**Hand-over note: visit to a rental firm, serving robots**

The firm rents equipment to restaurants by the month. It wants a self-driving delivery robot with four open trays: staff load it in the kitchen, and guests take plates from either side. Units move from site to site, get kicked, scraped and spilled on, and are pushed about by people who have had no training.

- **Volume and price:** 1,500 a year, a middle-priced product.
- **Trays:** 10 kg on each. Each takes a 320 mm plate with 170 mm clear above it. No tray surface below 300 mm or above 1,100 mm.
- **Size:** at most 550 mm wide, 650 mm long and 1,450 mm high. It must turn round in a 750 mm aisle. At most 80 kg empty.
- **Driving:** 1.2 m/s, stopping within 0.6 m on the level. Ramps up to 10 degrees fully loaded, holding there without power. Door strips of 15 mm and lift gaps of 40 mm.
- **Seeing:** chair legs and feet, all round.
- **Shift:** 10 hours on one charge, at an average of 60 W.
- **Screens:** a touch screen for staff, and a portrait advertising screen of at least 14 inches, because the firm sells that space.
- **Docks they already own:** two horizontal contacts, 124 and 156 mm above the floor, for 48 V batteries, 4 A.
- **Environment:** indoors, IP20, wiped down daily.
- **Safety:** a stop button that can be struck hard. One person must be able to push a dead robot away without tools.
- **Service at the restaurant:** change the battery, and scuffed panels on the lower part, without stripping the trays.

We assemble catering machines and have our own sheet-metal shop. Tooling has to pay for itself at this volume, and final assembly is two people with hand tools.

The designer's answer:

## What a full robot on a ramp asks

I specify 66 kg, but work the loads with 69 kg (680 N) in case it grows. With 40 kg on the trays that is 1,070 N. On 10 degrees, 1,070 × sin 10° = 186 N pulls it back. On two wheels of 86 mm radius that is 8.0 N m each to hold, and about 8.9 to climb with 2 % rolling drag.

## Turning in a 750 mm aisle, with open sides

| Choice | Option | At the brief's limits |
|---|---|---|
| Wheels | **Two driven at mid-length, four castors** | The head's corner sweeps about 320 mm: a 640 mm circle |
| | Driven wheels 185 mm further back | The head sweeps 496 mm: a 990 mm circle, too wide |
| | Six wheels on a rigid plate | A 15 mm strip under the castors lifts the drive wheels |
| Trays | **A frame at front and rear** | 49 N on each end; both sides open |
| | One rear mast | 98 N × 209 mm = 20 N m at every bracket, and the advertising screen needs its own post |
| Scanner | **In a slot between base and body** | Sees chair legs at about 230 mm |
| | On top | Looks over them |

## Keeping the tyres on the floor

Each side has a rocker, pivoted 112 mm ahead of the axle, with the front castor 65 mm ahead of the pivot. Payload therefore loads the tyres too. A spring of 205 N on a 70 mm lever adds 14 N m that presses the tyre down. I estimate 405 N on the two tyres empty and 475 N loaded. The rocker swings 7.5 degrees each way, 15 mm at the axle.

Each wheel is a bought hub motor without gearing: 9 N m rated, 23 peak, 133 rpm at 1.2 m/s. Its two 6004 bearings straddle the middle of the tyre, whose 238 N is small beside their static rating of about 5 kN. Where the axle enters the rocker, 238 N × 36 mm on the flatted, bored section (323 mm³) gives 27 MPa at rest; the maker must show its life with shocks and torque added.

A spring-applied brake of 12 N m in each hub covers the 8.0 that holding asks. Two knobs at the rear release the brakes by cable and lock with a twist, so a dead robot rolls.

## The slot for the scanner

The slot runs from z 219 to 244. Four posts cross it: two 12 mm rounds in front and two flat hollow posts, 14 × 84 mm, behind. The flat ones carry the trunk cables, and each hides about 22 degrees of the view. Depth cameras look ahead from the fascia and from under the head.

## Frames, screens and stop button

Each frame has two 25 × 25 × 2 mm tubes. A 65 N push at the top gives 55 N m at the foot. One frame alone would see 55,000 / (2 × 1,187 mm³) = 23 MPa. Under the 4 mm deck, two welded tubes link the feet, and a third on top runs out to the rear posts.

The 208 mm wide, 15.6 inch display sets the column's 210 mm channel. The touch screen leans back 35 degrees for people standing.

The stop button faces 45 degrees upward. A level blow of 150 N at its height would give 142 N m, and I estimate that 72 tips the empty robot. Struck along its axis, it gives 106 N × (948 − 429) mm = 55 N m about the front castors.

## Pieces

| Pieces | Material | Process | What it asks of the shape |
|---|---|---|---|
| Base plate, shelf, deck | S235, 5, 4, 4 mm | Laser cut, tapped | Flat; no tooling |
| Cheeks, bulkhead | S235, 3 mm | Laser cut, folded | Clinch nuts in flanges |
| Tray frames | S235 | Sawn and laser cut, welded | One cross plate for all eight places |
| Rockers | A380 | Die cast, then milled and reamed | 1.5 degrees of draft |
| Pillars, front posts | 11SMnPb30 | Turned | M6 in each end |
| Rear posts, tray brackets | 6063-T6 | Sawn from extrusion | Constant section |
| Skins, tray tops | ABS, mostly 3 mm; trays 2.5 | Injection moulded | Draft, thin ribs, few slides |
| Arch, lenses, window | PC | Injection moulded | Draft; lenses and window have flanges behind the skin |
| Tray carriers | 6061-T6, 3 mm | Laser cut | Flat |
| Battery box | Galvanised steel, 1.5 mm | Laser cut, folded | Open ends |

At 1,500 sets a year a mould also gives the wells, bosses and laps that let two people build with screws.

Bought: hub motors, driver, castors, dampers, battery, computers, displays, sensors, switches.

## Power and cables

The 48 V class pack has 13 cells in series: 46.8 V × 15 Ah = 700 Wh. Motor leads leave through the hollow axles and rise with the rockers. Head wiring climbs the front frame to a single plug at the head. Each tray's lights land on spring pins as the tray is lowered, so a tray lifts off without unplugging.

## Building and servicing

The running gear goes onto the base plate first. Shelf, base top, scanner, deck and frames follow, then the upper skins and head, then the trays from the lowest up. Computer, driver, battery box, white bands and bumpers come next, from front and rear, and come off again with the body standing. The battery and its hatch go in last. Four screws at the rear free the battery.

## Check against the brief

| Target | Verdict |
|---|---|
| Four trays, 10 kg | To be tested: 10 kg in the middle sags a tray by 1 mm if its whole width carries, by 3 mm if only the width over the brackets does; edge loads twist it as well |
| 320 mm plate, 170 mm clear | Met: 187 mm at the worst place, under the neck |
| Tray heights | Met: 351 to 978 mm |
| 550 × 650 × 1,450 mm | Met: 493 over the bumpers' side screws × 588 over the charging contacts × about 1,290; about 591 long with a release knob pulled |
| 750 mm aisle | Met: about 640 mm |
| 80 kg | 66 kg specified; to be weighed |
| 1.2 m/s; stop in 0.6 m | 1.2² / (2 × 1.5) = 0.48 m, leaving 0.12 m, or 0.1 s, to react; that delay has to be worked out and the stop tested |
| 10 degree ramp, loaded | Torque not shown: 8.9 of 9 N m rests on a guessed drag, which must be measured, or a stronger motor fitted. Needs a friction of about 0.5, so not a greasy ramp. Downhill it must creep at 0.3 m/s; it cannot stop hard. A full robot that slides can hit someone: this stays open until the tyres carry more or the firm, not yet asked, agrees to bar ramps that can get wet or greasy, and a dry one must be tested with the final tyre load |
| Hold without power | Brakes met, 8.0 of 12 N m; the tyres need a friction of about 0.46 |
| 15 mm strip | Missed from rest: two castors under about 300 N need 1.56 × 300 = 470 N, and the tyres grip with 240 at a friction of 0.5. From rest it takes castors of about 140 mm instead of 65 and, as the tyres must climb the strip too, a friction of about 0.68; otherwise a run-up must be worked out and tested |
| 40 mm gap | To be tested: a castor sinks 7 mm and has to climb out again, from rest with 0.78 × 300 = 234 N of that grip, so larger ones would help here too |
| All-round view | Missed in part: two rear sectors of 22 degrees and two front ones of 3 are hidden, and feet lower than the slot are seen only ahead, by the cameras; short-range sensors must be added low on both sides and at the rear. How many, and how wide they look, has to be worked out, so that no foot close to the skin lies between them; low on the front band they would catch on the base plate, past which it slides down |
| 10 hours at 60 W | 0.9 × 700 / 60 = 10.5 h; to be tested. If the brakes need full holding power, 65 W gives 9.7 h; a pack aged by 5 % no longer gives 10 at 60 W. Either calls for a larger one |
| Screens | Met: 15.6 inch portrait, 10.1 inch touch |
| Docks | Heights met: contact bars at 124 and 156 mm. The firm must still say whether its docks charge to this pack's 54.6 V |
| IP20, wiping, spills, kicks | IP20 missed: a 12.5 mm ball passes the 38 mm gap in the base plate beside each rocker, and the 78 mm hole in the deck above the scanner; all three need covers, the last a removable one. The rest is to be tested |
| Stop button | 150 N along its axis gives 55 of 72 N m; to be tested. A level blow tips it from 72 / 0.948 = 76 N, which the change below must cover too |
| Pushing a dead robot | Met on the level: two knobs, no tools, 2 % of 1,070 = 21 N. On a 10 degree ramp 186 N pulls at whoever frees the brakes; how one person holds that has to be worked out |
| Battery change | Met: four screws, and the pack draws out to the rear |
| Lower panels | Missed for bumpers and bands until there is a stand: they come off with the trays in place, but only with the robot raised to reach screws from below. As 66 kg is too much to lift by hand, it must drive onto the stand by a ramp, and the stand must lock to the base plate. Height, ramp and lock have to be worked out, and tracks that leave a way to the rear band's two rearmost screws, which lie 185 mm from the middle, above the path of the tyres. Side insets are taped anew, and a new rear band takes over the old one's switch, socket and release knobs. Missed for the base top, which the upper body traps; it must be split, and its screws moved from under the deck to the edge, so that it draws out past posts and scanner, with the joint sealed against spills, at the cost of a second mould |
| Middle price, tooling | Not costed; moulds and die must be set against 1,500 a year |
| Two people, hand tools | Not shown: the hours per robot have to be worked out |

One more weak spot: a level push of about 65 N at the top of the spine tips the empty, braked robot onto its small front wheel. That is the price of a narrow, tall body, but it can throw hot food or fall on someone: the rocker pivots and front castors must move forward. How far has to be worked out together with the tyre load, which this lowers, and push-tested empty and full.

## Still too easy to tip, and blind to feet behind

The model below has none of these changes yet, and must not be released without them.

design.py (build123d, millimetres) builds the pieces and their assembly, and ends with product, the parts list, where each made piece names the folder of its shop programs. Its other words: bodies: what moves as one, the first standing still; joins: how the copies of a body hold; joints: a tree, each at 0 in the pose drawn; stops: copies that meet at the end of a range; loops: pins that close a linkage; couples: gears, screws, belts and cables; followers: pushed along until they touch; rolls: how it runs on the floor; springs: their two ends; cables: drawn only; order: each copy with the way it comes from, and how far; show: about six seconds of the product at work; along: threaded on before the wire is fixed; carries: the load of its use; yearly: how many are made in a year; spec: the ratings, loads, sizes and flows of such a product; drives: what moves each axis; tools: tool points with their payload. Part 1 of 4:

FILE: design.py
"""Four-tray restaurant delivery robot. It faces -y; +x is its left side."""

import functools
import math

from build123d import *


SIDES = (1, -1)
FRONT, REAR = -1, 1
WALL = 3
INSIDE_R, SMALL_R = WALL / 2, 0.8  # where two walls of a moulding meet; the smaller where more would show as a sink
SEAM = 0.3
EDGE_BREAK = 0.4  # under the base plate, where a hand reaches in past the wheels
M3_CLEAR, M4_CLEAR, M5_CLEAR, M6_CLEAR = 3.4, 4.5, 5.5, 6.6
M3_WIDE, M4_WIDE = 4, 5.3  # where holes lie far apart in a moulding
PILOT_29, PILOT_42 = 2.3, 3.4  # for 2.9 and 4.2 thread-forming screws

# Plan of the base: crowned sides and ends with round corners; every shell is an inset of it
HALF_WIDTH, SIDE_CROWN = 245, 2000
PLAN_END = {FRONT: (264, 800, 100), REAR: (282, 480, 115)}  # reach, crown, corner

# Levels of the base
SKIRT_Z, PLATE_Z, PLATE_T = 28, 84, 5
BAND_FOOT, BAND_Z, BAND_DIP, BASE_TOP, TOP_GAP = PLATE_Z + 0.5, 203, 134, 219, 0.4
SHELF_Z, SHELF_T = BAND_Z, 4  # the white bands hang under it, so that they come off with the body in place
PLATE_TOP, SHELF_TOP = PLATE_Z + PLATE_T, SHELF_Z + SHELF_T
BAND_INSET, BAND_LEAN, TOP_INSET = 4, 0.025, 25
DIP_FROM, DIP_TO, DIP_R = -222, -172, 40
LEDGE_INSET, FLANGE_INSET, PAD_INSET, GUSSET_PITCH = 22, 27, 36, 26
BUMPER_SCREW_INSET, BAND_SCREW_INSET = 16, 21
LAP_SCREW_Y, LAP_SCREW_Z, LAP_LENGTH, LAP_TOP = -22, 62, 34, 74
INSET_DEPTH, INSET_GAP = 1.5, 0.6
INSET_OUTLINE = [(-136, 157, 1.5), (11, 157, 4), (28, 146, 4), (185, 146, 10), (222, 157, 3), (222, 176, 3), (-126, 176, 1.5)]
LAMP_X, LAMP_Z, LAMP_LENGTH, LAMP_HEIGHT = 131, 158, 74, 12
SONAR_Z, SONAR_D = 150, 20
EYE_X, EYE_D = (131, 163), 13
WINDOW_OUTLINE, PANE_FLANGE = [(54, 166, 10), (62, 186, 2)], 2.5
NOTCH_Z, NOTCH_Y, NOTCH_HALF = 193, -237, (38, 87)
RANGER_Z, RANGER_W, RANGER_H = 206, 78, 11
LIDAR_D, LIDAR_FOOT = 70, 15
SEAL_CORD, SEAL_GAP, SEAL_Z, COLLAR_H = 3, 2.5, 217.5, 3  # O-ring and collar round the lidar, against spills
TOP_SCREWS = [(s * 80, y) for s in SIDES for y in (-150, 215)]
POST_X, POST_Y, POST_D = 143, -168, 12
FLAT_POST_X, FLAT_POST_Y, FLAT_POST_L, FLAT_POST_W, FLAT_POST_PITCH = 192, 94, 84, 14, 70

# The contact panel is also the battery's hatch
DOCK_DEPTH, DOCK_Z, DOCK_W, DOCK_H, DOCK_R = 4.5, 140, 206, 108, 10
HATCH_HALF, HATCH_TOP, DOCK_SCREW_X = 94, 186, 84
CONTACT_L, CONTACT_H, CONTACT_T, CONTACT_SUNK, CONTACT_PITCH, CONTACT_SCREW_X = 100, 10, 8, 1, 32, 30
PANEL_X, PANEL_Z, RELEASE_Z, SWITCH_D, SOCKET_D, RELEASE_D, RELEASE_STROKE = 128, 125, 168, 19, 16, 16, 15

# Upper body
BELT_INSET, BELT_UNDER, BELT_LOW, BELT_TOP, BELT_CHAMFER = 11, 244, 263, 304, 17
BELT_FALL = 2.5  # the belt's upper edge falls toward its seam, for draft
DECK_Z, DECK_T = 262, 4
DECK_TOP = DECK_Z + DECK_T
RAIL_W, RAIL_H, RAIL_X, RAIL_Y, BEAM_Y, BEAM_HALF = 25, 15, 52, (-222, 238), 150, 200  # tubes that stiffen the deck
LUG_Y, LUG_L, LUG_LEG, LUG_HOLE = 20, 26, 20, 11  # angles cemented inside the belt's ends are screwed to the deck
FLOOR_Z, FLOOR_INSET = 315, (13, 28)
FLOOR_SCREWS = [(a * 130, b * 120) for a in SIDES for b in SIDES]
EDGE_Y, LINER_DEPTH, RIM_ANGLE, FLARE_Z = 218, 15, 3, 296
FLANK_ANGLE = {FRONT: 20, REAR: 31}
LINER_Y = EDGE_Y - LINER_DEPTH
NECK_Z, SPINE_TOP, SPINE_CORNER, SPINE_DRAFT = 1045, 1113, 55, 1
NECK_GAP, NECK_LAP = 2.5, 6  # column and neck slide on a lap, for shrinkage, warmth and the weldment's scatter
SKIRT, TONGUE = (WALL - SEAM) / 2, (WALL + SEAM) / 2  # depths under the skin at which the lap's outer half ends and its inner half begins
UPRIGHT = {FRONT: (130, 115), REAR: (92, 135)}  # half width and flare radius of column and spine
CHANNEL_Y, CHANNEL_HALF, CHANNEL_Z, CHANNEL_RAMP = -243, 105, 393, 42
AD_W, AD_H, AD_T, AD_Z = 208, 358, 8, 585.5  # a slim 15.6 inch module
AD_PICTURE = (194, 345)
AD_SCREWS = [(s * 86, AD_Z + AD_H / 2 + k * 150) for s in SIDES for k in SIDES]
AD_CABLE_Z = 610
STOP_Z, STOP_TILT, STOP_DISH, STOP_SUNK = 930, 45, (58, 72), 15  # the stop button is struck downward, so that 150 N on it do not tip the robot
STOP_HOLE = 22.5  # hole of a 22 mm push button to IEC 60947-5-1, 22.3 to 22.7

# Neck: upright, a bend, the slope that carries the head, a second bend and a level hook
LEAN, NECK_RISE, NECK_R, NECK_SLOPE, HOOK_R, HOOK_LENGTH = 35, 35, 90, 75, 55, 25
HEAD_Y, HEAD_Z, HEAD_W, HEAD_H, HEAD_R, HEAD_CROWN = -245, 1201, 298, 194, 42, 4
BEZEL_DEPTH, HOUSING_DEPTH, HEAD_WALL, GLASS_T = 24, 46, 2.5, 3
FACE_W, FACE_H = 224, 126
HEAD_MOUNTS = [(s * 72, v) for s in SIDES for v in (-18, 28)]
BEZEL_SCREWS = [(s * 130, k * 50) for s in SIDES for k in SIDES]
HEAD_PC_V = 45
HEAD_PC_SCREWS = [(s * 50, HEAD_PC_V + k * 22) for s in SIDES for k in SIDES]
HEAD_CABLE_WAY, HEAD_SOCKET, HEAD_POST_H = (76, 44, 8, 0, -14), (64, 14, 2, 0, -10), 9
CHIN_V, CHIN_SCREW_X, CHIN_W, CHIN_FACE, CHIN_TOP, CHIN_DIP = -68, 26, 72, 13, (-93, -37), 30

# Arch: its lower edge runs level, then bends down to the spine; rows give distance along it, half width, rise and the lean of its sides
ARCH_FROM, ARCH_BEND, ARCH_Z, ARCH_R, ARCH_FALL, ARCH_WALL = -158, 76, 1246, 95, 63, 3
ARCH_ROWS = [(-10, 129, 27, 4), (45, 132, 40, 4), (100, 133, 46, 4), (160, 133, 47, 4), (215, 132, 46, 5), (265, 130, 46, 7), (302, 127, 47, 13), (339, 123, 50, 20), (390, 115, 53, 23), (445, 105, 56, 24), (500, 95, 57, 24)]
ARCH_SCREWS = {FRONT: (84, -101), REAR: (28, 244)}

# Trays
TRAY_W, TRAY_L, TRAY_T, TRAY_WALL, TRAY_DRAFT = 430, 400, 14, 2.5, 3
TRAY_R = {FRONT: 104, REAR: 80}
TRAY_Z, TRAY_PITCH = 337, 209
LEVELS = [TRAY_Z + k * TRAY_PITCH for k in range(4)]
LIGHT_Y, LIGHT_HALF, LIGHT_H = 16, (97, 55), 11
SIDE_LIP, END_LIP, LIP_W = (118, 60, 7), (125, 55, 16), 10  # half length at foot and top, height
MAT_INSET, MAT_T = 15, 1.5
CARRIER_T, TRAY_SEAT = 3, 2
TRAY_SCREWS = [(s * 58, k * 176) for s in SIDES for k in SIDES]
RIB_X, RIB_Y = (-160, -105, -50, 50, 105, 160), (-135, -67, 0, 67, 135)
CARRIER_SCREWS = [(s * RIB_X[-1], k * RIB_Y[-1]) for s in SIDES for k in SIDES]
BRACKET_L, BRACKET_REACH, BRACKET_RISE, BRACKET_T = 140, 45, 30, 5
PAD_Y, PAD_L, PAD_Z = 177, 14, 7  # the lights' contact pads

# Frames, with heights on a cross plate counted from the underside of its tray
TUBE, TUBE_WALL, TUBE_X, TUBE_Y, TUBE_TOP = 25, 2, 60, 214, 1085
CROSS_T, CROSS_LOW, CROSS_HIGH, LINER_SEAT = 5, -30, 50, 2
CROSS_Y = TUBE_Y - CROSS_T
BRACKET_SCREW_X, BRACKET_SCREW_V, TRAY_CABLE_V, COLUMN_SCREW_X, COLUMN_SCREW_V, SPINE_SCREW_V = 30, 14, 7, 28, -19, 36
SENSOR_V, SENSOR_D, TRAY_CABLE_D, LINER_SCREW_V = 63, 12, 10, -19
SLOT_PLAY = 3  # the long mouldings are screwed through upright slots, for shrinkage, warmth and the weldment's scatter


# Running gear. On each side a rocker carries drive wheel and front castor, and the body rests on two pivots and the rear castors.
# A preloaded coil-over presses each tyre down: they take 405 N of 680 empty and 475 of 1070 loaded. It tops out one degree past ride
# height, and its pin then runs free in a slot, so it cannot throw the body forward: on the level the rear castors stay down to 1.8 m/s2,
# the body then nods by that one degree, and at any friction up to 1.1 the tyres skid before it tips. On 10 degrees they hold at a
# friction of 0.46. Rocker, damper
WHEEL_X, WHEEL_R, TYRE_W = 192, 86, 45
ARM_X, ARM_W, ARM_BOSS_W, EAR_W = 140, 30, 32, 12
PIVOT, EAR, ANCHOR = (-112, 106), (-62, 176), (-187, 176)
TOP_OUT, DAMPER_STROKE, EAR_SLOT = 1.2, 12, 20  # the slot takes the rocker's whole swing, so a slow damper never holds the wheel up
DROOP, BUMP = -7.5, 7.5  # the foot and the crest of a 10 degree ramp take 6.4
BUFFER_Y, BUFFER_D, BUFFER_H = (-58, -145), 16, 10
AXLE_D, AXLE_FLATS, BUSH_D, SLEEVE_D, PIN_D = 16, 13, 16, 12, 8
CAP_L, CAP_T, CAP_GAP, CAP_SCREW_Y, CAP_THREAD = 48, 10, 0.4, 15, 17
CHEEK_GAP, CHEEK_T, FLANGE_L, FLANGE_W, FLANGE_HOLE, CHEEK_SCREW_PITCH = 36.4, 3, 78, 26, 16, 56
CHEEK_Y, CHEEK_L = (PIVOT[0] + ANCHOR[0]) / 2, PIVOT[0] - ANCHOR[0] + 20
SPRING_D, SPRING_WIRE, SPRING_COILS, SPRING_FITTED, SPRING_FREE, SPRING_SEAT = 30, 3.2, 7, 60, 86, 24
CASTOR_Y, CASTOR_D, CASTOR_TRAIL, CASTOR_TWIN, CASTOR_TYRE, STEM_L = {FRONT: -177, REAR: 185}, 65, 22, 35, 14, 20
GUARD_X, GUARD_R, GUARD_Z, GUARD_WALL, GUARD_SCREW = (162.5, 216), 90, 103, 2, (200, 102)
ROLLER_Y, ROLLER_Z, ROLLER_D = -221, 45, 60  # the threshold wheel passes the foot of a 10 degree ramp with 3 to spare
ROLLER_SCREWS = [(s * 27, ROLLER_Y + k * 9) for s in SIDES for k in SIDES]

# Inside the base
PILLAR_X, PILLAR_Y, PILLAR_D = 172, 140, 16
BULKHEAD_Y, BULKHEAD_HALF, BULKHEAD_SCREW_X, CAMERA_Z, CAMERA_SCREW_X = -213, 80, 60, 176, 22.5
BATTERY_W, BATTERY_L, BATTERY_H, BATTERY_Y, BOX_T, BOX_R, PAD_T, PAD_X = 140, 200, 78, 128, 1.5, 1.5, 3, 40
BOX_HALF, BOX_TOP = BATTERY_W / 2 + 2.5, PLATE_TOP + BATTERY_H + 2.2 + BOX_T
BOX_SCREWS = [(s * (BOX_HALF + 11), BATTERY_Y + k * 75) for s in SIDES for k in SIDES]
KEEPER_W, KEEPER_H, KEEPER_T, KEEPER_Z = 184, 18, 3, 107  # the strap behind the battery
KEEPER_Y = BATTERY_Y + BATTERY_L / 2 + 0.5
BATTERY_SOCKET, BATTERY_SOCKET_Z = (26, 12, 2), 152
DRIVER_Y, COMPUTER_Y = -135, -130
DRIVER_SCREWS = [(s * 55, DRIVER_Y + k * 35) for s in SIDES for k in SIDES]
COMPUTER_SCREWS = [(s * 60, COMPUTER_Y + k * 18) for s in SIDES for k in SIDES]
CLINCH_D, CLINCH_M4, ACCESS_D = 8.7, 5.4, 9
LIDAR_SCREWS = [(s * 20, k * 20) for s in SIDES for k in SIDES]
BOARD_T, STANDOFF_D, STANDOFF_L, POWER_STANDOFF_L = 1.6, 4.2, 10, 12
POWER_BOARD, POWER_Y = (168, 108), -31
CONTROL_BOARD, CONTROL_Y = (124, 104), 164
LAMP_BOARD, LIGHT_BOARD, LIGHT_BOARD_X = (76, 16), (160, 11), 203
SPEAKER_X, SPEAKER_Y, SPEAKER_PITCH = 124, -50, 108
FOOT_T = 5
FOOT_SCREWS = [(s * x, y) for s in SIDES for x, y in ((25, 229), (72, 190))]


# ---------------------------------------------------------------- shapes that many pieces share


def tan(degrees):
    return math.tan(math.radians(degrees))


def contour(points, inset=0):
    """A closed outline through (u, v) or (u, v, corner radius), moved inward by inset."""
    spots = [Vector(p[0], p[1]) for p in points]
    hand = math.copysign(1, sum(a.cross(b).Z for a, b in zip(spots, spots[1:] + spots[:1])))
    corners = []
    for k, p in enumerate(spots):
        a, b = (p - spots[k - 1]).normalized(), (spots[(k + 1) % len(spots)] - p).normalized()
        turn = math.atan2(a.cross(b).Z, a.dot(b))
        tip = p + Vector(-a.Y - b.Y, a.X + b.X) * (hand * inset / (1 + a.dot(b)))
        r = max(points[k][2] - inset * math.copysign(1, turn * hand), 0.3) if len(points[k]) > 2 else 0
        leg = r * math.tan(abs(turn) / 2)
        corners.append((tip - a * leg, tip + (b - a).normalized() * (r / math.cos(turn / 2) - r) if r else None, tip + b * leg))
    edges = []
    for (start, mid, end), after in zip(corners, corners[1:] + corners[:1]):
        if mid is not None:
            edges.append(Edge.make_three_point_arc(start, mid, end))
        if (after[0] - end).length > 1e-6:
            edges.append(Edge.make_line(end, after[0]))
    return Wire(edges)


def mirrored(half):
    """The whole of an outline that is given for u > 0."""
    return [*half, *[(-p[0], *p[1:]) for p in reversed(half)]]


def oblong(w, h, r=0, u=0, v=0):
    return [(u + a * w / 2, v + b * h / 2, r)[: 3 if r else 2] for a, b in ((1, -1), (1, 1), (-1, 1), (-1, -1))]


def slot(d, u, v):
    """An upright slot for a screw."""
    return oblong(d, d + SLOT_PLAY, d / 2, u, v)


def laid(wire, axis, at):
    """An outline set across an axis: (y, z) across X, (x, z) across Y, (x, y) across Z."""
    return {"X": Plane.YZ.offset(at), "Y": Plane.XZ.offset(-at), "Z": Plane.XY.offset(at)}[axis] * wire


def drafted(points, axis, *levels):
    """A solid through one outline at several (place along the axis, inset)."""
    return Solid.make_loft([laid(contour(points, inset), axis, at) for at, inset in levels], ruled=True)


def prism(points, axis, start, end, inset=0):
    return Solid.extrude(Face(laid(contour(points, inset), axis, start)), getattr(Axis, axis).direction * (end - start))


def block(x=(-600, 600), y=(-600, 600), z=(-100, 1500)):
    (x0, x1), (y0, y1), (z0, z1) = sorted(x), sorted(y), sorted(z)
    return Solid.make_box(x1 - x0, y1 - y0, z1 - z0, Plane((x0, y0, z0)))


def peg(at, way, d, length, draft=0):
    """A cylinder from a point along a direction; with draft it narrows as it goes."""
    plane = Plane(at, z_dir=way)
    return Solid.make_cone(d / 2, d / 2 - length * tan(draft), length, plane) if draft else Solid.make_cylinder(d / 2, length, plane)


def pilot(mouth, way, depth):
    """The cored hole of a 4.2 thread-forming screw."""
    return peg(mouth, way, PILOT_42 + 0.2, depth, 0.55)


def cut(shape, *tools):
    return Part(shape.cut(*tools).solids())


def common(shape, *tools):
    for tool in tools:
        shape = Part([s for found in shape.intersect(tool) for s in found.solids()])
    return shape


def fused(*shapes):
    return Part(shapes[0].fuse(*shapes[1:]).solids())


RIDGES, VALLEYS = 1, -1


def creases(shape, sense):
    """The ridges or valleys at which a solid's skin turns by more than 30 degrees."""
    beside = {}
    for face in shape.faces():
        for edge in face.edges():
            beside.setdefault(edge, []).append((face, edge))
    found = []
    for (first, edge), (second, _) in (pair for pair in beside.values() if len(pair) == 2):
        a, b = first.normal_at(edge @ 0.5), second.normal_at(edge @ 0.5)
        if a.get_angle(b) > 30 and sense * a.cross(b).dot(edge % 0.5) > 0:
            found.append(edge)
    return found


def eased(shape, radius, where, sense=RIDGES):
    """A solid with those creases rounded whose middle lies where asked. A room's ridges are its moulding's inside corners."""
    return shape.solid().fillet(radius, [edge for edge in creases(shape.solid(), sense) if where(edge @ 0.5)])


def both_sides(shape):
    return [shape, shape.mirror(Plane.YZ)]


def corner_centre(end):
    reach, crown, r = PLAN_END[end]
    a, b = Vector(HALF_WIDTH - SIDE_CROWN, 0), Vector(0, end * (reach - crown))
    span, way = (b - a).length, (b - a).normalized()
    along = ((SIDE_CROWN - r) ** 2 - (crown - r) ** 2 + span**2) / (2 * span)
    return a + way * along + Vector(-way.Y, way.X) * (end * math.sqrt((SIDE_CROWN - r) ** 2 - along**2))


def plan(inset, draft=0):
    """The base's outline from above, moved inward; with draft, its sides run straight into the middle seam."""
    marks = {}
    for end, (reach, crown, r) in PLAN_END.items():
        centre = corner_centre(end)
        to_side, to_end = (centre - Vector(HALF_WIDTH - SIDE_CROWN, 0)).normalized(), (centre - Vector(0, end * (reach - crown))).normalized()
        marks[end] = [centre + way * (r - inset) for way in (to_side, (to_side + to_end).normalized(), to_end)]
    left = [*marks[FRONT][::-1], Vector(HALF_WIDTH - inset, 0), *marks[REAR]]
    ring = [*left, Vector(0, PLAN_END[REAR][0] - inset), *[Vector(-p.X, p.Y) for p in left[::-1]], Vector(0, inset - PLAN_END[FRONT][0]), left[0]]
    arcs = [[Edge.make_three_point_arc(*ring[k : k + 3])] for k in range(0, 16, 2)]
    for k, side in ((1, 1), (5, -1)) if draft else ():
        run, (start, _, end) = (SIDE_CROWN - inset) * tan(draft), ring[2 * k : 2 * k + 3]
        at = lambda y: Vector(side * on_side(y, inset)[0].X, side * y)
        seam = Vector(side * (on_side(run, inset)[0].X + run * tan(draft)), 0)
        arcs[k] = [Edge.make_three_point_arc(start, at(-1.3 * run), at(-run)), Edge.make_line(at(-run), seam), Edge.make_line(seam, at(run)), Edge.make_three_point_arc(at(run), at(1.3 * run), end)]
    return Wire([edge for arc in arcs for edge in arc])


def barrel(*levels, draft=0):
    """A solid through the plan at several (height, inset)."""
    return Solid.make_loft([laid(plan(inset, draft), "Z", z) for z, inset in levels], ruled=True)


def on_side(y, inset):
    """A point of the plan's left side, and the way out of it."""
    out = Vector(math.sqrt((SIDE_CROWN - inset) ** 2 - y**2), y)
    return Vector(HALF_WIDTH - SIDE_CROWN, 0) + out, out.normalized()


def on_end(end, x, inset):
    """A point of the plan's front or rear, and the way out of it."""
    reach, crown, _ = PLAN_END[end]
    out = Vector(x, end * math.sqrt((crown - inset) ** 2 - x**2))
    centre, r = corner_centre(end), PLAN_END[end][2] - inset
    if abs(x) > centre.X * (crown - inset) / (crown - r - inset):
        way = Vector(math.copysign(abs(x) - centre.X, x), end * math.sqrt(r**2 - (abs(x) - centre.X) ** 2))
        return Vector(math.copysign(centre.X, x), centre.Y) + way, way.normalized()
    return Vector(0, end * (reach - crown)) + out, out.normalized()


def left_and_right(points):
    return [(s * p.X, p.Y) for p in points for s in SIDES]


UP, DOWN = Vector(0, 0, 1), Vector(0, 0, -1)
BUMPER_SEATS = {end: [on_side(end * 114, BUMPER_SCREW_INSET), on_end(end, 54, BUMPER_SCREW_INSET)] for end in SIDES}
BUMPER_SCREWS = {end: left_and_right([at for at, _ in seats]) for end, seats in BUMPER_SEATS.items()}
BAND_SCREWS = {FRONT: left_and_right([on_side(y, BAND_SCREW_INSET)[0] for y in (-76, -138)]), REAR: left_and_right([on_side(76, BAND_SCREW_INSET)[0], on_end(REAR, 185, BAND_SCREW_INSET)[0]])}


def half_of(end):  # bumper, band and belt part in the middle
    return block(y=(end * SEAM / 2, end * 600))


# ---------------------------------------------------------------- skin of the base


def bumper_inset(z):
    return (z - SKIRT_Z) * tan(1)


def bumper_body(wall=0):
    low = SKIRT_Z - bool(wall)
    if wall:
        return barrel((low, bumper_inset(low) + wall), (PLATE_Z - WALL, bumper_inset(PLATE_Z - WALL) + wall))
    return barrel((low, 0), (PLATE_Z - 2.5, bumper_inset(PLATE_Z - 2.5)), (PLATE_Z, BAND_INSET - 0.5))


def lap_screw_seat(side):
    at, out = on_side(LAP_SCREW_Y, bumper_inset(LAP_SCREW_Z))
    return Vector(side * at.X, at.Y, LAP_SCREW_Z), Vector(side * out.X, out.Y, tan(1)).normalized()


def lap_body():
    """The rear bumper's tongues, which lie inside the front bumper."""
    return common(bumper_body(WALL + 0.02), block(y=(-LAP_LENGTH, 2), z=(SKIRT_Z, LAP_TOP)))


def bumper_bracket(at, out):
    """A pad under the base plate, and two gussets that carry a knock from the skirt up to it."""
    place = Plane(at + out * BUMPER_SCREW_INSET, x_dir=-out, z_dir=UP)
    pad = prism(oblong(PAD_INSET - 12, GUSSET_PITCH + 6, 0, PAD_INSET / 2 + 6), "Z", PLATE_Z - WALL, PLATE_Z)
    rows = ((SKIRT_Z + 3, 6, 1.1), (PLATE_Z - WALL + 0.5, PAD_INSET - 1, 2))
    gussets = [Solid.make_loft([laid(contour(oblong(reach - 2.5, t, 0, reach / 2 + 1.25, s * GUSSET_PITCH / 2)), "Z", z) for z, reach, t in rows], ruled=True) for s in SIDES]
    return [side for solid in (pad, *gussets) for side in both_sides(place * solid)]


def bumper(end):
    with BuildPart() as part:
        add(bumper_body())
        add([eased(bumper_body(WALL), INSIDE_R, lambda at: at.Z > SKIRT_Z), barrel((SKIRT_Z, LEDGE_INSET), (PLATE_Z + 1, LEDGE_INSET))], mode=Mode.SUBTRACT)
        add(prism(oblong(2 * (HALF_WIDTH - 12), 2 * WHEEL_R, 8), "Z", SKIRT_Z, PLATE_Z + 1), mode=Mode.SUBTRACT)  # room for the hubs
        add([solid for seat in BUMPER_SEATS[end] for solid in bumper_bracket(*seat)])
        add(half_of(end), mode=Mode.INTERSECT)
        if end == REAR:
            root = common(bumper_body(WALL / 2), prism([(SEAM / 2, SKIRT_Z), (3, SKIRT_Z), (4, PLATE_Z), (SEAM / 2, PLATE_Z)], "X", -300, 300))
            add(cut(fused(lap_body(), root), bumper_body(2 * WALL)))
        with Locations(*[(x, y, PLATE_Z) for x, y in BUMPER_SCREWS[end]]):
            Cylinder(M4_CLEAR / 2, 3 * WALL, mode=Mode.SUBTRACT)
    return part.part


def lap_holes():
    return [(at + out, -out, M4_CLEAR, 10) for at, out in map(lap_screw_seat, SIDES)]


def drilled(blank, holes):
    """A moulding with the holes (mouth, direction, diameter, depth) that are drilled afterwards."""
    with BuildPart() as part:
        add(blank)
        add([peg(*hole) for hole in holes], mode=Mode.SUBTRACT)
    return part.part


def make_front_bumper():
    return drilled(bumper(FRONT), lap_holes())


def make_rear_bumper():
    return drilled(bumper(REAR), lap_holes())


def band_inset(z):
    return BAND_INSET + (z - PLATE_Z) * BAND_LEAN


def band_cone(depth, low=PLATE_Z, high=BASE_TOP):
    return barrel((low, band_inset(low) + depth), (high, band_inset(high) + depth))


def below_dip(drop=0):
    """All that lies under the white band's upper edge, which dips at the front."""
    return prism([(-400, 0), (400, 0), (400, BAND_Z), (DIP_TO, BAND_Z, DIP_R), (DIP_FROM, BAND_DIP, DIP_R * 0.6), (-400, BAND_DIP)], "X", -300, 300, drop)


def band_body():
    return common(band_cone(0, BAND_FOOT), below_dip())


def inset_pocket():
    return cut(prism(INSET_OUTLINE, "X", 150, 260), band_cone(INSET_DEPTH))


def band(end):
    with BuildPart() as part:
        add(band_body())
        add(eased(common(band_cone(WALL, PLATE_Z - 1), below_dip(WALL)), INSIDE_R, lambda at: at.Z > PLATE_Z), mode=Mode.SUBTRACT)
        add(barrel((PLATE_Z, FLANGE_INSET), (BASE_TOP, FLANGE_INSET)), mode=Mode.SUBTRACT)
        add(half_of(end), mode=Mode.INTERSECT)
        add(both_sides(inset_pocket()), mode=Mode.SUBTRACT)
        with Locations(*[(x, y, BAND_Z) for x, y in BAND_SCREWS[end]]):
            Cylinder(M4_WIDE / 2, 3 * WALL, mode=Mode.SUBTRACT)
    return part.part


def rear_panel_seat(x, z):
    at, out = on_end(REAR, x, band_inset(z))
    return at + UP * z, (out + UP * BAND_LEAN).normalized()


DOCK = Plane(rear_panel_seat(0, DOCK_Z)[0], x_dir=(-1, 0, 0), z_dir=(0, 1, 0))
DOCK_SEAT = KEEPER_Y - DOCK.origin.Y  # the ears of the battery box take the docking knock
CONTACT_SCREWS = [(s * CONTACT_SCREW_X, k * CONTACT_PITCH / 2) for k in SIDES for s in SIDES]
REAR_PANEL = {"Main switch": ([PANEL_X], PANEL_Z, SWITCH_D), "Charge socket": ([-PANEL_X], PANEL_Z, SOCKET_D), "Release bush": ([s * PANEL_X for s in SIDES], RELEASE_Z, RELEASE_D)}


def rear_band_holes():
    return [(at + out, -out, d + 0.25, 7) for xs, z, d in REAR_PANEL.values() for x in xs for at, out in [rear_panel_seat(x, z)]]


def hatch_opening():
    return prism(mirrored([(HATCH_HALF + 6, PLATE_Z - 10), (HATCH_HALF, HATCH_TOP, 6)]), "Y", KEEPER_Y, 400)


def rear_band_blank():
    with BuildPart() as part:
        add(band(REAR))
        add(hatch_opening(), mode=Mode.SUBTRACT)
    return part.part


def make_front_band():
    return band(FRONT)


def make_rear_band():
    return drilled(rear_band_blank(), rear_band_holes())


def make_left_inset():
    with BuildPart() as part:
        add(prism(INSET_OUTLINE, "X", 150, 260, INSET_GAP))
        add(band_cone(0), mode=Mode.INTERSECT)
        add(band_cone(INSET_DEPTH - 0.05), mode=Mode.SUBTRACT)
        add(cut(prism([(-129, 160, 1), (-26, 160, 2), (-26, 173, 2), (-122, 173, 1)], "X", 200, 260), band_cone(0.2)), mode=Mode.SUBTRACT)  # label field
    return part.part


def make_right_inset():
    with BuildPart() as part:
        add(make_left_inset())
        mirror(about=Plane.YZ, mode=Mode.REPLACE)
    return part.part


DOCK_OUTLINE = oblong(DOCK_W, DOCK_H, DOCK_R)


def dock_wells(grow=0, sunk=WALL):
    return [peg((s * DOCK_SCREW_X, 0, DOCK_SEAT + WALL - (sunk if grow else 0)), UP, 10 + 2 * grow, DOCK_DEPTH - DOCK_SEAT + (-1 if grow else 1) + (sunk - WALL), -1) for s in SIDES]


def make_contact_panel():
    with BuildPart() as part:
        add(drafted(DOCK_OUTLINE, "Z", (-14, -1), (DOCK_DEPTH - 1.5, 1), (DOCK_DEPTH, 2.5)))
        room = cut(drafted(DOCK_OUTLINE, "Z", (-15, 1.7), (DOCK_DEPTH - WALL, 3.6)), *dock_wells(2.2))
        add([eased(room, INSIDE_R, lambda at: at.Z > 0), DOCK.location.inverse() * band_cone(0)], mode=Mode.SUBTRACT)
        add(dock_wells(2.2))
        add(dock_wells(), mode=Mode.SUBTRACT)
        with BuildSketch(Plane.XY.offset(DOCK_DEPTH)), GridLocations(0, CONTACT_PITCH, 1, 2):
            Rectangle(CONTACT_L + 0.8, CONTACT_H + 0.8)
        extrude(amount=-CONTACT_SUNK, mode=Mode.SUBTRACT)
        with BuildSketch(Plane.XY.offset(DOCK_DEPTH)):
            with Locations(*CONTACT_SCREWS):
                Circle(M3_CLEAR / 2)
            with GridLocations(0, CONTACT_PITCH, 1, 2):
                RectangleRounded(24, CONTACT_H - 2, 3)  # the terminal is clamped on the bar itself, with no plastic between
        extrude(amount=-WALL - 1, mode=Mode.SUBTRACT)
        with Locations(*[(s * DOCK_SCREW_X, 0, DOCK_SEAT) for s in SIDES]):
            Cylinder(M4_WIDE / 2, 3 * WALL, mode=Mode.SUBTRACT)
    return part.part


CHAMFER_Z = BAND_Z + 1.5
CHAMFER_RUN = (TOP_INSET - band_inset(CHAMFER_Z)) / (BASE_TOP - CHAMFER_Z)


def top_cone(wall=0):
    """The dark top of the base, or the room in it."""
    knee, shift = CHAMFER_Z - 0.45 * wall, wall * math.hypot(1, CHAMFER_RUN)
    return barrel((BAND_DIP - 10, band_inset(BAND_DIP - 10) + wall), (knee, band_inset(knee) + wall), (BASE_TOP - wall, TOP_INSET + shift - wall * CHAMFER_RUN))


def notch(wall=0):
    ends = [(NOTCH_Z - wall, NOTCH_HALF[0] + wall / 3, NOTCH_Y + wall), (BASE_TOP + 3, NOTCH_HALF[1] + 2 * wall, NOTCH_Y + 4 + wall)]
    return Solid.make_loft([laid(contour(mirrored([(half, -300), (half, y)])), "Z", z) for z, half, y in ends], ruled=True)


def wells(spots, top, floor, d, grow=0):
    """Screw wells that reach down from a cover, with the diameter d at their floor."""
    return [peg((x, y, floor), UP, d + 2 * grow, top - floor, -1.5) for x, y in spots]


def base_top_body():
    return cut(top_cone(), notch(), *wells(TOP_SCREWS, BASE_TOP + 1, SHELF_TOP + WALL, 11))


def lamp_outline(side):
    return oblong(LAMP_LENGTH, LAMP_HEIGHT, LAMP_HEIGHT / 2 - 0.5, side * LAMP_X, LAMP_Z)


def fascia_openings():
    outlines = [mirrored(WINDOW_OUTLINE), *map(lamp_outline, SIDES), oblong(RANGER_W, RANGER_H, 3, 0, RANGER_Z)]
    return [*[prism(outline, "Y", -280, -225) for outline in outlines], peg((0, -280, SONAR_Z), (0, 1, 0), SONAR_D, 40)]


def base_top_blank():
    with BuildPart() as part:
        add(base_top_body())
        add(eased(cut(top_cone(WALL), notch(WALL), *wells(TOP_SCREWS, BASE_TOP, SHELF_TOP, 11, 2.5)), INSIDE_R, lambda at: at.Z > BAND_DIP), mode=Mode.SUBTRACT)
        add(cut(below_dip(-TOP_GAP), *wells(TOP_SCREWS, BASE_TOP, SHELF_TOP, 11, 2.5)), mode=Mode.SUBTRACT)
        add(peg((0, 0, BASE_TOP - 1), UP, LIDAR_D + 2 * SEAL_GAP + 5, COLLAR_H + 1, 3))
        add(peg((0, 0, SEAL_Z), UP, LIDAR_D + 2 * SEAL_GAP, 2 * COLLAR_H, -0.5), mode=Mode.SUBTRACT)
        with BuildSketch(Plane.XY.offset(SHELF_TOP)):
            Circle(LIDAR_D / 2 + 0.8)
            with Locations(*[(s * POST_X, POST_Y) for s in SIDES]):
                Circle(POST_D / 2 + 1)
            with Locations(*[(s * FLAT_POST_X, FLAT_POST_Y) for s in SIDES]):
                RectangleRounded(FLAT_POST_W + 2, FLAT_POST_L + 2, 3)
            with Locations(*TOP_SCREWS):
                Circle(M4_WIDE / 2)
        extrude(amount=BASE_TOP - SHELF_TOP, mode=Mode.SUBTRACT)
        add(fascia_openings(), mode=Mode.SUBTRACT)
    return part.part


def eye_seats():
    z = (CHAMFER_Z + BASE_TOP) / 2
    spots = [on_end(FRONT, s * x, (band_inset(CHAMFER_Z) + TOP_INSET) / 2) for s in SIDES for x in EYE_X]
    return [(at + UP * z, (out + UP * CHAMFER_RUN).normalized()) for at, out in spots]


def eye_holes():
    return [(at + out, -out, EYE_D, 6) for at, out in eye_seats()]


def make_base_top():
    return drilled(base_top_blank(), eye_holes())


def pane(outline, proud):
    """A lens that fills an opening of the fascia, with a flange behind the wall."""
    plug = common(drafted(outline, "Y", (-270, 0.55), (-226, 0.05)), band_cone(-proud))
    flange = common(prism(outline, "Y", -280, -220, -PANE_FLANGE), band_cone(WALL + 0.05))
    return fused(plug, flange)


def make_camera_window():
    with BuildPart() as part:
        add(pane(mirrored(WINDOW_OUTLINE), -1.5))
        add(band_cone(WALL + 1.5), mode=Mode.SUBTRACT)
    return part.part


def make_left_lamp_lens():
    with BuildPart() as part:
        add(pane(lamp_outline(1), 0.3))
        add([band_cone(WALL + 1.5), common(drafted(lamp_outline(1), "Y", (-270, 2.2), (-220, 1.6)), band_cone(1.7))], mode=Mode.SUBTRACT)
    return part.part


def make_right_lamp_lens():
    with BuildPart() as part:
        add(make_left_lamp_lens())
        mirror(about=Plane.YZ, mode=Mode.REPLACE)
    return part.part


# ---------------------------------------------------------------- skin of the upper body


def upright_outline(end, top):
    """Column or spine from the front: a strip that flares out at its foot."""
    half, flare = UPRIGHT[end]
    return mirrored([(330, 200), (330, FLARE_Z), (half, FLARE_Z, flare), (half, top, SPINE_CORNER) if end == REAR else (half, top)])


def flanks(end, wall=0, reach=60):
    """The flanks of column or spine, which lean in away from the tray opening."""
    shift, wires = wall / math.cos(math.radians(FLANK_ANGLE[end])), []
    for t in (-reach, 60):
        inset = t * tan(FLANK_ANGLE[end]) + shift
        top = (SPINE_TOP - wall - t * tan(SPINE_DRAFT) if end == REAR else NECK_Z + 50) + inset
        wires.append(laid(contour(upright_outline(end, top), inset), "Y", end * (EDGE_Y + t)))
    return Solid.make_loft(wires, ruled=True)


def belt_cone(wall=0):
    knee, low = BELT_LOW + 0.4 * wall, BELT_UNDER - bool(wall)
    inset = BELT_INSET + wall
    return barrel((low, inset + (knee - low) * BELT_CHAMFER / (BELT_LOW - BELT_UNDER)), (knee, inset), (SPINE_TOP + 20, inset), draft=1)


def channel(wall=0):
    """The shallow trough down the column's front, which runs out in a ramp."""
    floor = mirrored([(CHANNEL_HALF + wall, CHANNEL_Z - wall, 22 + wall), (CHANNEL_HALF + wall, NECK_Z + 60)])
    mouth = mirrored([(CHANNEL_HALF + 5 + wall, CHANNEL_Z - CHANNEL_RAMP * 1.3 - wall, 45 + wall), (CHANNEL_HALF + 5 + wall, NECK_Z + 60)])
    return Solid.make_loft([laid(contour(floor), "Y", CHANNEL_Y + wall), laid(contour(mouth), "Y", CHANNEL_Y - 13 + wall)], ruled=True)


def shell_body(end, wall=0):
    """The white front or rear of the body, solid and without its open side; or the room in it."""
    body = common(belt_cone(wall), fused(flanks(end, wall), block(y=(end * (EDGE_Y - 60), -end * 20))))
    return cut(body, channel(wall)) if end == FRONT else body


def shell_rooms(end):
    """The room in the belt and the one in column or spine, with round corners."""
    cone, top = eased(belt_cone(WALL), INSIDE_R, lambda at: BELT_LOW < at.Z < BELT_TOP), NECK_Z if end == FRONT else SPINE_TOP
    upright = eased(common(cone, flanks(end, WALL)), INSIDE_R, lambda at: BELT_LOW + 5 < at.Z < top and end * at.Y > EDGE_Y - 59)
    if end == FRONT:
        upright = eased(cut(upright, channel(WALL)), SMALL_R, lambda at: BELT_TOP < at.Z < top and at.Y < -EDGE_Y)
    else:
        upright = eased(cut(upright, stop_dish(WALL), *spine_wells(2.5)), INSIDE_R, lambda at: at.Z > BELT_TOP and at.Y > EDGE_Y)
    return [common(cone, block(y=(end * (EDGE_Y - 60), -end * 20))), upright]


def opening(end):
    """What the shell leaves free: the tray bay and the other half of the body."""
    return prism([(end * EDGE_Y, 1400), (end * EDGE_Y, BELT_TOP), (end * SEAM / 2, BELT_TOP - BELT_FALL), (end * SEAM / 2, 100), (-end * 100, 100), (-end * 100, 1400)], "X", -400, 400)


def lug_seat(end, side):
    """The heel of a lug, on the deck and against the drafted inside of the belt; x points inward."""
    inset = BELT_INSET + WALL
    run = (SIDE_CROWN - inset) * tan(1)
    x = on_side(run, inset)[0].X + (run - LUG_Y) * tan(1) - 0.05
    return Plane((side * x, end * LUG_Y, DECK_TOP), x_dir=Vector(-side, -end * tan(1)), z_dir=UP)


BELT_SCREWS = {end: [tuple(lug_seat(end, s).from_local_coords((LUG_HOLE, 0, 0)))[:2] for s in SIDES] for end in (FRONT, REAR)}


def make_belt_lug():
    """A length of angle, built about its heel."""
    with BuildPart() as part:
        add(prism([(0, 0), (LUG_LEG, 0), (LUG_LEG, WALL), (WALL, WALL), (WALL, LUG_LEG), (0, LUG_LEG)], "Y", -LUG_L / 2, LUG_L / 2))
        with Locations((LUG_HOLE, 0, 0)):
            Cylinder(M4_WIDE / 2, 3 * WALL, mode=Mode.SUBTRACT)
    return part.part


COLUMN_SCREWS = [(s * COLUMN_SCREW_X, z + COLUMN_SCREW_V) for z in LEVELS for s in SIDES]


def column_shell_blank():
    with BuildPart() as part:
        add(eased(shell_body(FRONT), INSIDE_R, lambda at: at.Y < -EDGE_Y, VALLEYS))
        add([*shell_rooms(FRONT), opening(FRONT), block(z=(NECK_Z - NECK_GAP / 2 + NECK_LAP, 1400))], mode=Mode.SUBTRACT)
        add(cut(block(z=(NECK_Z - NECK_GAP / 2, 1400)), shell_body(FRONT, TONGUE)), mode=Mode.SUBTRACT)
        for x, z in COLUMN_SCREWS:
            root = CHANNEL_Y + WALL if z > CHANNEL_Z else on_end(FRONT, x, BELT_INSET + WALL)[0].Y
            add(peg((x, -TUBE_Y, z), (0, -1, 0), 7.6, -TUBE_Y - root + 1, -0.55))
            add(pilot((x, -TUBE_Y, z), (0, -1, 0), -TUBE_Y - root + 0.5), mode=Mode.SUBTRACT)
        add([peg((x, CHANNEL_Y - 1, z), (0, 1, 0), M3_WIDE, 5) for x, z in AD_SCREWS], mode=Mode.SUBTRACT)
    return part.part


AD_CABLE_HOLE = [(Vector(0, CHANNEL_Y - 14, AD_CABLE_Z), Vector(0, 1, 0), 20, 20)]


def make_column_shell():
    return drilled(column_shell_blank(), AD_CABLE_HOLE)


def spine_wells(grow=0, sunk=WALL):
    return [peg((0, TUBE_Y + WALL - (sunk if grow else 0), z + SPINE_SCREW_V), (0, 1, 0), 12 + 2 * grow, 70, -1.5) for z in LEVELS]


STOP_SEAT, STOP_WAY = Vector(0, PLAN_END[REAR][0] - BELT_INSET - STOP_SUNK, STOP_Z), Vector(0, 1, 0).rotate(Axis.X, STOP_TILT)


def stop_dish(wall=0):
    """A niche whose sloping floor is the button's seat."""
    seat = Plane(STOP_SEAT, x_dir=(1, 0, 0), z_dir=STOP_WAY)
    floor = seat * prism([(50, 0), (-23, 0, 5), (-33, 60), (50, 60)], "X", -60, 60, -wall)
    sides = drafted(oblong(*STOP_DISH, 20, 0, STOP_Z + 14), "Y", (STOP_SEAT.Y - 30, 4 - wall), (STOP_SEAT.Y + 20, -0.4 - wall))
    return eased(common(sides, floor), INSIDE_R + wall, lambda at: at.Y < STOP_SEAT.Y + 19)


def spine_body():
    return cut(shell_body(REAR), stop_dish(), *spine_wells())


def spine_shell_blank():
    with BuildPart() as part:
        add(spine_body())
        add([*shell_rooms(REAR), opening(REAR)], mode=Mode.SUBTRACT)
        add(cut(common(spine_body(), fused(*spine_wells(2.5))), block(y=(EDGE_Y + 1, 600))))
        add([prism(slot(M4_CLEAR, 0, z + SPINE_SCREW_V), "Y", TUBE_Y - 1, TUBE_Y + WALL + 1) for z in LEVELS], mode=Mode.SUBTRACT)
    return part.part


SPINE_UP = Vector(0, tan(SPINE_DRAFT), 1).normalized()


def spine_top_seat(side):
    x, y = ARCH_SCREWS[REAR]
    return Vector(side * x, y, SPINE_TOP - (y - EDGE_Y) * tan(SPINE_DRAFT))


def spine_holes():
    return [(spine_top_seat(s) + SPINE_UP, -SPINE_UP, M4_CLEAR, 6) for s in SIDES] + [(STOP_SEAT + STOP_WAY, -STOP_WAY, STOP_HOLE, 12)]


def make_spine_shell():
    return drilled(spine_shell_blank(), spine_holes())


def liner_rim(wall):
    """A liner's edge, as (distance from the shell, inset)."""
    rim = [(SEAM - bool(wall), 0), (LINER_DEPTH - 2.5 - 0.4 * wall, 0), (LINER_DEPTH - wall, 2.5 - 0.6 * wall)]
    return [(t, wall + t * tan(RIM_ANGLE) + edge) for t, edge in rim]


def liner_body(end, wall=0):
    """The dark face of column or spine toward the trays, solid; or the room in it."""
    outline = upright_outline(end, SPINE_TOP if end == REAR else NECK_Z + 50)
    body = drafted(outline, "Y", *[(end * (EDGE_Y - t), inset) for t, inset in liner_rim(wall)])
    return body if wall else cut(body, *liner_wells(end))


def liner_wells(end, grow=0, sunk=LINER_SEAT):
    floor = CROSS_Y - LINER_SEAT + (sunk if grow else 0)
    return [peg((s * TUBE_X, end * floor, z + LINER_SCREW_V), (0, -end, 0), 8.5 + SLOT_PLAY + 2 * grow, floor - LINER_Y + (-1 if grow else 1), -2) for z in LEVELS for s in SIDES]


def liner_blank(end):
    with BuildPart() as part:
        add(liner_body(end))
        add(cut(liner_body(end, WALL), *liner_wells(end, 2)), mode=Mode.SUBTRACT)
        add(block(z=(BELT_TOP + SEAM, NECK_Z - NECK_GAP / 2 if end == FRONT else 1400)), mode=Mode.INTERSECT)
        if end == FRONT:
            add(common(liner_body(end, SKIRT), block(z=(NECK_Z - NECK_GAP / 2 - NECK_LAP, 1400))), mode=Mode.SUBTRACT)
        add(barrel((BELT_TOP, FLOOR_INSET[0]), (1400, FLOOR_INSET[0])), mode=Mode.INTERSECT)
        with BuildSketch(Plane.XZ.offset(-end * LINER_Y)):
            with Locations(*[(0, z - BRACKET_T + BRACKET_RISE / 2) for z in LEVELS]):
                RectangleRounded(BRACKET_L + 3, BRACKET_RISE + 1 + SLOT_PLAY, 2)
            with Locations(*[(s * TUBE_X, z + LINER_SCREW_V) for z in LEVELS for s in SIDES]):
                SlotOverall(M4_CLEAR + SLOT_PLAY, M4_CLEAR, rotation=90)
        extrude(amount=LINER_DEPTH, both=True, mode=Mode.SUBTRACT)
    return part.part


def sensor_holes():
    return [(Vector(0, 1 - LINER_Y, z + SENSOR_V), Vector(0, -1, 0), SENSOR_D, 6) for z in LEVELS]


def make_column_liner():
    return drilled(liner_blank(FRONT), sensor_holes())


def make_spine_liner():
    return liner_blank(REAR)


def under_floor():
    """All that lies under the deck cover's edge, which follows the belt."""
    edge = BELT_TOP + SEAM
    return prism([(-300, 0), (300, 0), (300, edge), (EDGE_Y, edge), (0, edge - BELT_FALL), (-EDGE_Y, edge), (-300, edge)], "X", -300, 300)

def floor_body(wall=0):
    low, reach = BELT_TOP - BELT_FALL - bool(wall), LINER_Y - SEAM - wall
    run = (FLOOR_INSET[1] - FLOOR_INSET[0]) / (FLOOR_Z - BELT_TOP - 3)
    levels = [(low, FLOOR_INSET[0] + wall), (BELT_TOP + 3 - 0.45 * wall, FLOOR_INSET[0] + 0.2 + wall), (FLOOR_Z - wall, FLOOR_INSET[1] + wall * (math.hypot(1, run) - run))]
    body = common(barrel(*levels), drafted(oblong(600, 2 * reach), "Z", (low - 1, 0), (FLOOR_Z + 1, 0.4)))
    for end in SIDES:
        body = cut(body, cut(block(y=(end * (EDGE_Y - 59), end * (EDGE_Y + 10)), z=(290, 330)), flanks(end, wall)))
    return body if wall else cut(body, *wells(FLOOR_SCREWS, FLOOR_Z + 1, DECK_TOP + WALL, 12))


def make_deck_cover():
    with BuildPart() as part:
        add(floor_body())
        screw_wells = wells(FLOOR_SCREWS, FLOOR_Z - 1, DECK_TOP, 12, 2.5)
        add([eased(cut(floor_body(WALL), *screw_wells), INSIDE_R, lambda at: at.Z > BELT_TOP - BELT_FALL), under_floor()], mode=Mode.SUBTRACT)
        add(screw_wells)
        add(wells(FLOOR_SCREWS, FLOOR_Z + 1, DECK_TOP + WALL, 12), mode=Mode.SUBTRACT)
        with Locations(*[(x, y, DECK_TOP) for x, y in FLOOR_SCREWS]):
            Cylinder(M4_WIDE / 2, 3 * WALL, mode=Mode.SUBTRACT)
    return part.part


# ---------------------------------------------------------------- neck, head and arch

FACING = Vector(0, -math.cos(math.radians(LEAN)), math.sin(math.radians(LEAN)))
UPHILL = Vector(0, FACING.Z, -FACING.Y)
HEAD = Plane((0, HEAD_Y, HEAD_Z), x_dir=(1, 0, 0), z_dir=FACING)
NECK_PIVOT = Vector(0, NECK_R - EDGE_Y, NECK_Z + NECK_RISE)
SLOPE_FOOT = NECK_PIVOT + FACING * NECK_R
HOOK_PIVOT = SLOPE_FOOT + UPHILL * NECK_SLOPE - FACING * HOOK_R
HOOK_TIP = HOOK_PIVOT + Vector(0, HOOK_LENGTH, HOOK_R)
SLOPE_W = HEAD.to_local_coords(SLOPE_FOOT).Z  # the neck's edge, behind the face
NECK_FLOOR_W = SLOPE_W - EDGE_Y - CHANNEL_Y
HEAD_BRACKET_T, HEAD_BRACKET_W = 3, SLOPE_W - (EDGE_Y - TUBE_Y)


def along_neck(section, below=-NECK_GAP / 2, beyond=0):
    """A level section at the neck's foot, carried up round both bends."""
    face = Face(section).moved(Pos(0, 0, NECK_PIVOT.Z))
    first, second = Axis(NECK_PIVOT, (-1, 0, 0)), Axis(HOOK_PIVOT, (-1, 0, 0))
    sloping = face.rotate(first, LEAN)
    upper = sloping.moved(Pos(UPHILL * NECK_SLOPE))
    return fused(
        Solid.extrude(face, DOWN * (NECK_RISE + below)),
        Solid.revolve(face, LEAN, first),
        Solid.extrude(sloping, UPHILL * NECK_SLOPE),
        Solid.revolve(upper, 90 - LEAN, second),
        Solid.extrude(upper.rotate(second, 90 - LEAN), Vector(0, HOOK_LENGTH + beyond, 0)),
    )


def neck_section(wall=0):
    half, lean = UPRIGHT[FRONT][0] - wall / math.cos(math.radians(FLANK_ANGLE[FRONT])), tan(FLANK_ANGLE[FRONT])
    crest = on_end(FRONT, CHANNEL_HALF + 8, BELT_INSET + wall)[0].Y
    rib, back = CHANNEL_HALF + wall, -EDGE_Y + bool(wall)
    ridge, valley = [INSIDE_R] * (wall == WALL), [INSIDE_R] * (wall == 0)
    return contour(mirrored([(half + bool(wall) * lean, back), (half + (crest + 1 + EDGE_Y) * lean, crest + 1, *ridge), (rib + 1.4, crest - 1.2, *ridge), (rib, CHANNEL_Y + wall, *valley)]))


def neck_lap(section, way):
    """A level section, carried up or down from the neck's foot for the length of the lap."""
    return Solid.extrude(Face(section).moved(Pos(0, 0, NECK_Z + NECK_GAP / 2)), way * NECK_LAP)


def on_head(u, v, w):
    return HEAD.from_local_coords((u, v, w))


def neck_shell_blank():
    with BuildPart() as part:
        add(along_neck(neck_section()))
        add(along_neck(neck_section(WALL), 1, 1), mode=Mode.SUBTRACT)
        add(neck_lap(neck_section(SKIRT), UP), mode=Mode.SUBTRACT)
        for u, v in HEAD_MOUNTS:
            add(peg(on_head(u, v, HEAD_BRACKET_W), FACING, 9.5, NECK_FLOOR_W - HEAD_BRACKET_W - 1, -0.5))
            add(peg(on_head(u, v, NECK_FLOOR_W + 1), -FACING, M4_CLEAR, NECK_FLOOR_W - HEAD_BRACKET_W + 2, -0.5), mode=Mode.SUBTRACT)
        add(HEAD * prism(oblong(*HEAD_CABLE_WAY), "Z", NECK_FLOOR_W - WALL - 1, NECK_FLOOR_W + 1), mode=Mode.SUBTRACT)
    return part.part


HOOK_TOP = HOOK_TIP.Z - EDGE_Y - CHANNEL_Y


NECK_VENT = on_head(0, 25, NECK_FLOOR_W)


def neck_holes():
    return [(Vector(s * ARCH_SCREWS[FRONT][0], ARCH_SCREWS[FRONT][1], HOOK_TOP + 1), DOWN, M4_CLEAR, 6) for s in SIDES] + [(NECK_VENT + FACING * 3, -FACING, 8, 10)]


def make_neck_shell():
    return drilled(neck_shell_blank(), neck_holes())


NECK_LINER_SCREWS = [(s * 40, 5) for s in SIDES]


def neck_liner_section(wall=0):
    return contour(mirrored([(UPRIGHT[FRONT][0] - inset, t - EDGE_Y) for t, inset in liner_rim(wall)]))


def hook_cap():
    """The liner turns up to close the open end of the hook."""
    return Solid.extrude(Face(neck_section()).moved(Location((0, HOOK_TIP.Y + SEAM, HOOK_TIP.Z - EDGE_Y - 1), (-90, 0, 0))), Vector(0, WALL, 0))


def neck_liner_wells(grow=0, sunk=2.5):
    floor = HEAD_BRACKET_W - HEAD_BRACKET_T - 2.5 + (sunk if grow else 0)
    return [peg(on_head(u, v, floor), -FACING, 9.5 + 2 * grow, floor - SLOPE_W + LINER_DEPTH + (-1 if grow else 1), -2) for u, v in NECK_LINER_SCREWS]


def neck_liner_body():
    return cut(fused(along_neck(neck_liner_section(), beyond=SEAM + WALL), hook_cap()), *neck_liner_wells())


def make_neck_liner():
    with BuildPart() as part:
        add(neck_liner_body())
        add(common(neck_lap(neck_liner_section(TONGUE), DOWN), block(y=(SEAM - EDGE_Y, 0))))
        tip, floor = HOOK_TIP.Y + SEAM, HOOK_TIP.Z - LINER_DEPTH + WALL
        cove = prism([(tip + 1, floor - 1), (tip + 1, floor + 5), (tip, floor + 5), (tip, floor, INSIDE_R), (tip - 5, floor), (tip - 5, floor - 1)], "X", -200, 200)
        add(cut(along_neck(neck_liner_section(WALL), NECK_LAP, SEAM), cove, *neck_liner_wells(2)), mode=Mode.SUBTRACT)
        add([peg(on_head(u, v, SLOPE_W), -FACING, M3_WIDE, LINER_DEPTH) for u, v in NECK_LINER_SCREWS], mode=Mode.SUBTRACT)
    return part.part


FACE_OUTLINE = [(0, -HEAD_H / 2, 900), (HEAD_W / 2, HEAD_CROWN - HEAD_H / 2, HEAD_R), (HEAD_W / 2, HEAD_H / 2 - HEAD_CROWN, HEAD_R), (0, HEAD_H / 2, 900), (-HEAD_W / 2, HEAD_H / 2 - HEAD_CROWN, HEAD_R), (-HEAD_W / 2, HEAD_CROWN - HEAD_H / 2, HEAD_R)]
PANEL_W, PANEL_H, PANEL_T = 238, 146, 6  # a 10.1 inch panel


def bezel_body():
    seat = eased(drafted(FACE_OUTLINE, "Z", (-GLASS_T, 3), (1, 2.9)), SMALL_R, lambda at: at.Z < 0)
    return cut(drafted(FACE_OUTLINE, "Z", (-BEZEL_DEPTH, 0), (-1, 0.8), (0, 1.6)), seat)


def make_head_bezel():
    ledge = -GLASS_T - HEAD_WALL
    with BuildPart() as part:
        add(bezel_body())
        add(eased(drafted(FACE_OUTLINE, "Z", (-BEZEL_DEPTH - 1, HEAD_WALL), (ledge, HEAD_WALL + 0.7)), SMALL_R, lambda at: at.Z > -BEZEL_DEPTH), mode=Mode.SUBTRACT)
        with BuildSketch():
            RectangleRounded(PANEL_W + 3, PANEL_H + 3, 2)
        extrude(amount=-BEZEL_DEPTH, mode=Mode.SUBTRACT)
        add([peg((u, v, -BEZEL_DEPTH), UP, 7.6, BEZEL_DEPTH + ledge + 1, -0.55) for u, v in BEZEL_SCREWS])
        add([pilot((u, v, -BEZEL_DEPTH), UP, BEZEL_DEPTH + ledge) for u, v in BEZEL_SCREWS], mode=Mode.SUBTRACT)
    return part.part


def housing_cone(wall=0):
    return drafted(FACE_OUTLINE, "Z", (-BEZEL_DEPTH - 0.1 + bool(wall), 1.5 + wall), (-BEZEL_DEPTH - 3 + 0.4 * wall, 1.7 + wall), (wall - HOUSING_DEPTH, 21 + 0.4 * wall))


def housing_wells(grow=0, sunk=HEAD_WALL):
    return [peg((u, v, -BEZEL_DEPTH - HEAD_WALL + (sunk if grow else 0)), DOWN, 9.5 + 2 * grow, 25, -1.5) for u, v in BEZEL_SCREWS]


def housing_body():
    feet = [peg((u, v, NECK_FLOOR_W), UP, 10, -HOUSING_DEPTH - NECK_FLOOR_W + 1, -2) for u, v in HEAD_MOUNTS]
    return cut(fused(housing_cone(), *feet), *housing_wells(), *[peg((u, v, NECK_FLOOR_W - 1), UP, 5, 16) for u, v in HEAD_MOUNTS])


def make_head_housing():
    floor = HEAD_WALL - HOUSING_DEPTH
    with BuildPart() as part:
        add(housing_body())
        room = cut(housing_cone(HEAD_WALL), *housing_wells(2), *[peg((u, v, floor - 1), UP, 10, 7, 1) for u, v in HEAD_MOUNTS])
        add(eased(room, SMALL_R, lambda at: at.Z < -BEZEL_DEPTH - 1), mode=Mode.SUBTRACT)
        add([peg((u, v, floor - 1), UP, 6.5, HEAD_POST_H + 1, 1) for u, v in HEAD_PC_SCREWS])
        add([peg((u, v, floor), UP, PILOT_29, HEAD_POST_H + 1) for u, v in HEAD_PC_SCREWS], mode=Mode.SUBTRACT)
        with BuildSketch():
            with Locations(*BEZEL_SCREWS):
                Circle(M4_CLEAR / 2)
            with Locations(HEAD_SOCKET[3:]):
                RectangleRounded(*HEAD_SOCKET[:3])
            with Locations(*[(s * CHIN_SCREW_X, CHIN_V) for s in SIDES]):
                Circle(M3_CLEAR / 2)
            with Locations((0, CHIN_V)):
                RectangleRounded(13, 7, 1)
        extrude(amount=-HOUSING_DEPTH - 1, mode=Mode.SUBTRACT)
    return part.part


def make_face_display():
    with BuildPart() as part:
        add(prism(FACE_OUTLINE, "Z", 0.05 - GLASS_T, 0, 3.4))
        chamfer(part.faces().sort_by(Axis.Z)[0].edges(), 0.3)  # the glass's ground edge clears the round corner of its seat
        with Locations((0, 0, 0.05 - GLASS_T)):
            Box(PANEL_W, PANEL_H, PANEL_T, align=(Align.CENTER, Align.CENTER, Align.MAX))
        with BuildSketch():
            Rectangle(FACE_W + 4, FACE_H + 2)
            with Locations((0, -FACE_H / 2 - 15)):
                Circle(3.5)  # colour camera
        extrude(amount=-0.6, mode=Mode.SUBTRACT)
    return part.part


def arch_frame(s):
    """Where the arch's lower edge is after s millimetres, with y toward its crown."""
    level = ARCH_BEND - ARCH_FROM
    turn = min(max(s - level, 0) / ARCH_R, math.radians(ARCH_FALL))
    ahead, up = Vector(0, math.cos(turn), -math.sin(turn)), Vector(0, math.sin(turn), math.cos(turn))
    return Plane(Vector(0, ARCH_BEND, ARCH_Z - ARCH_R) + up * ARCH_R + ahead * (s - level - turn * ARCH_R), x_dir=(1, 0, 0), z_dir=-ahead)
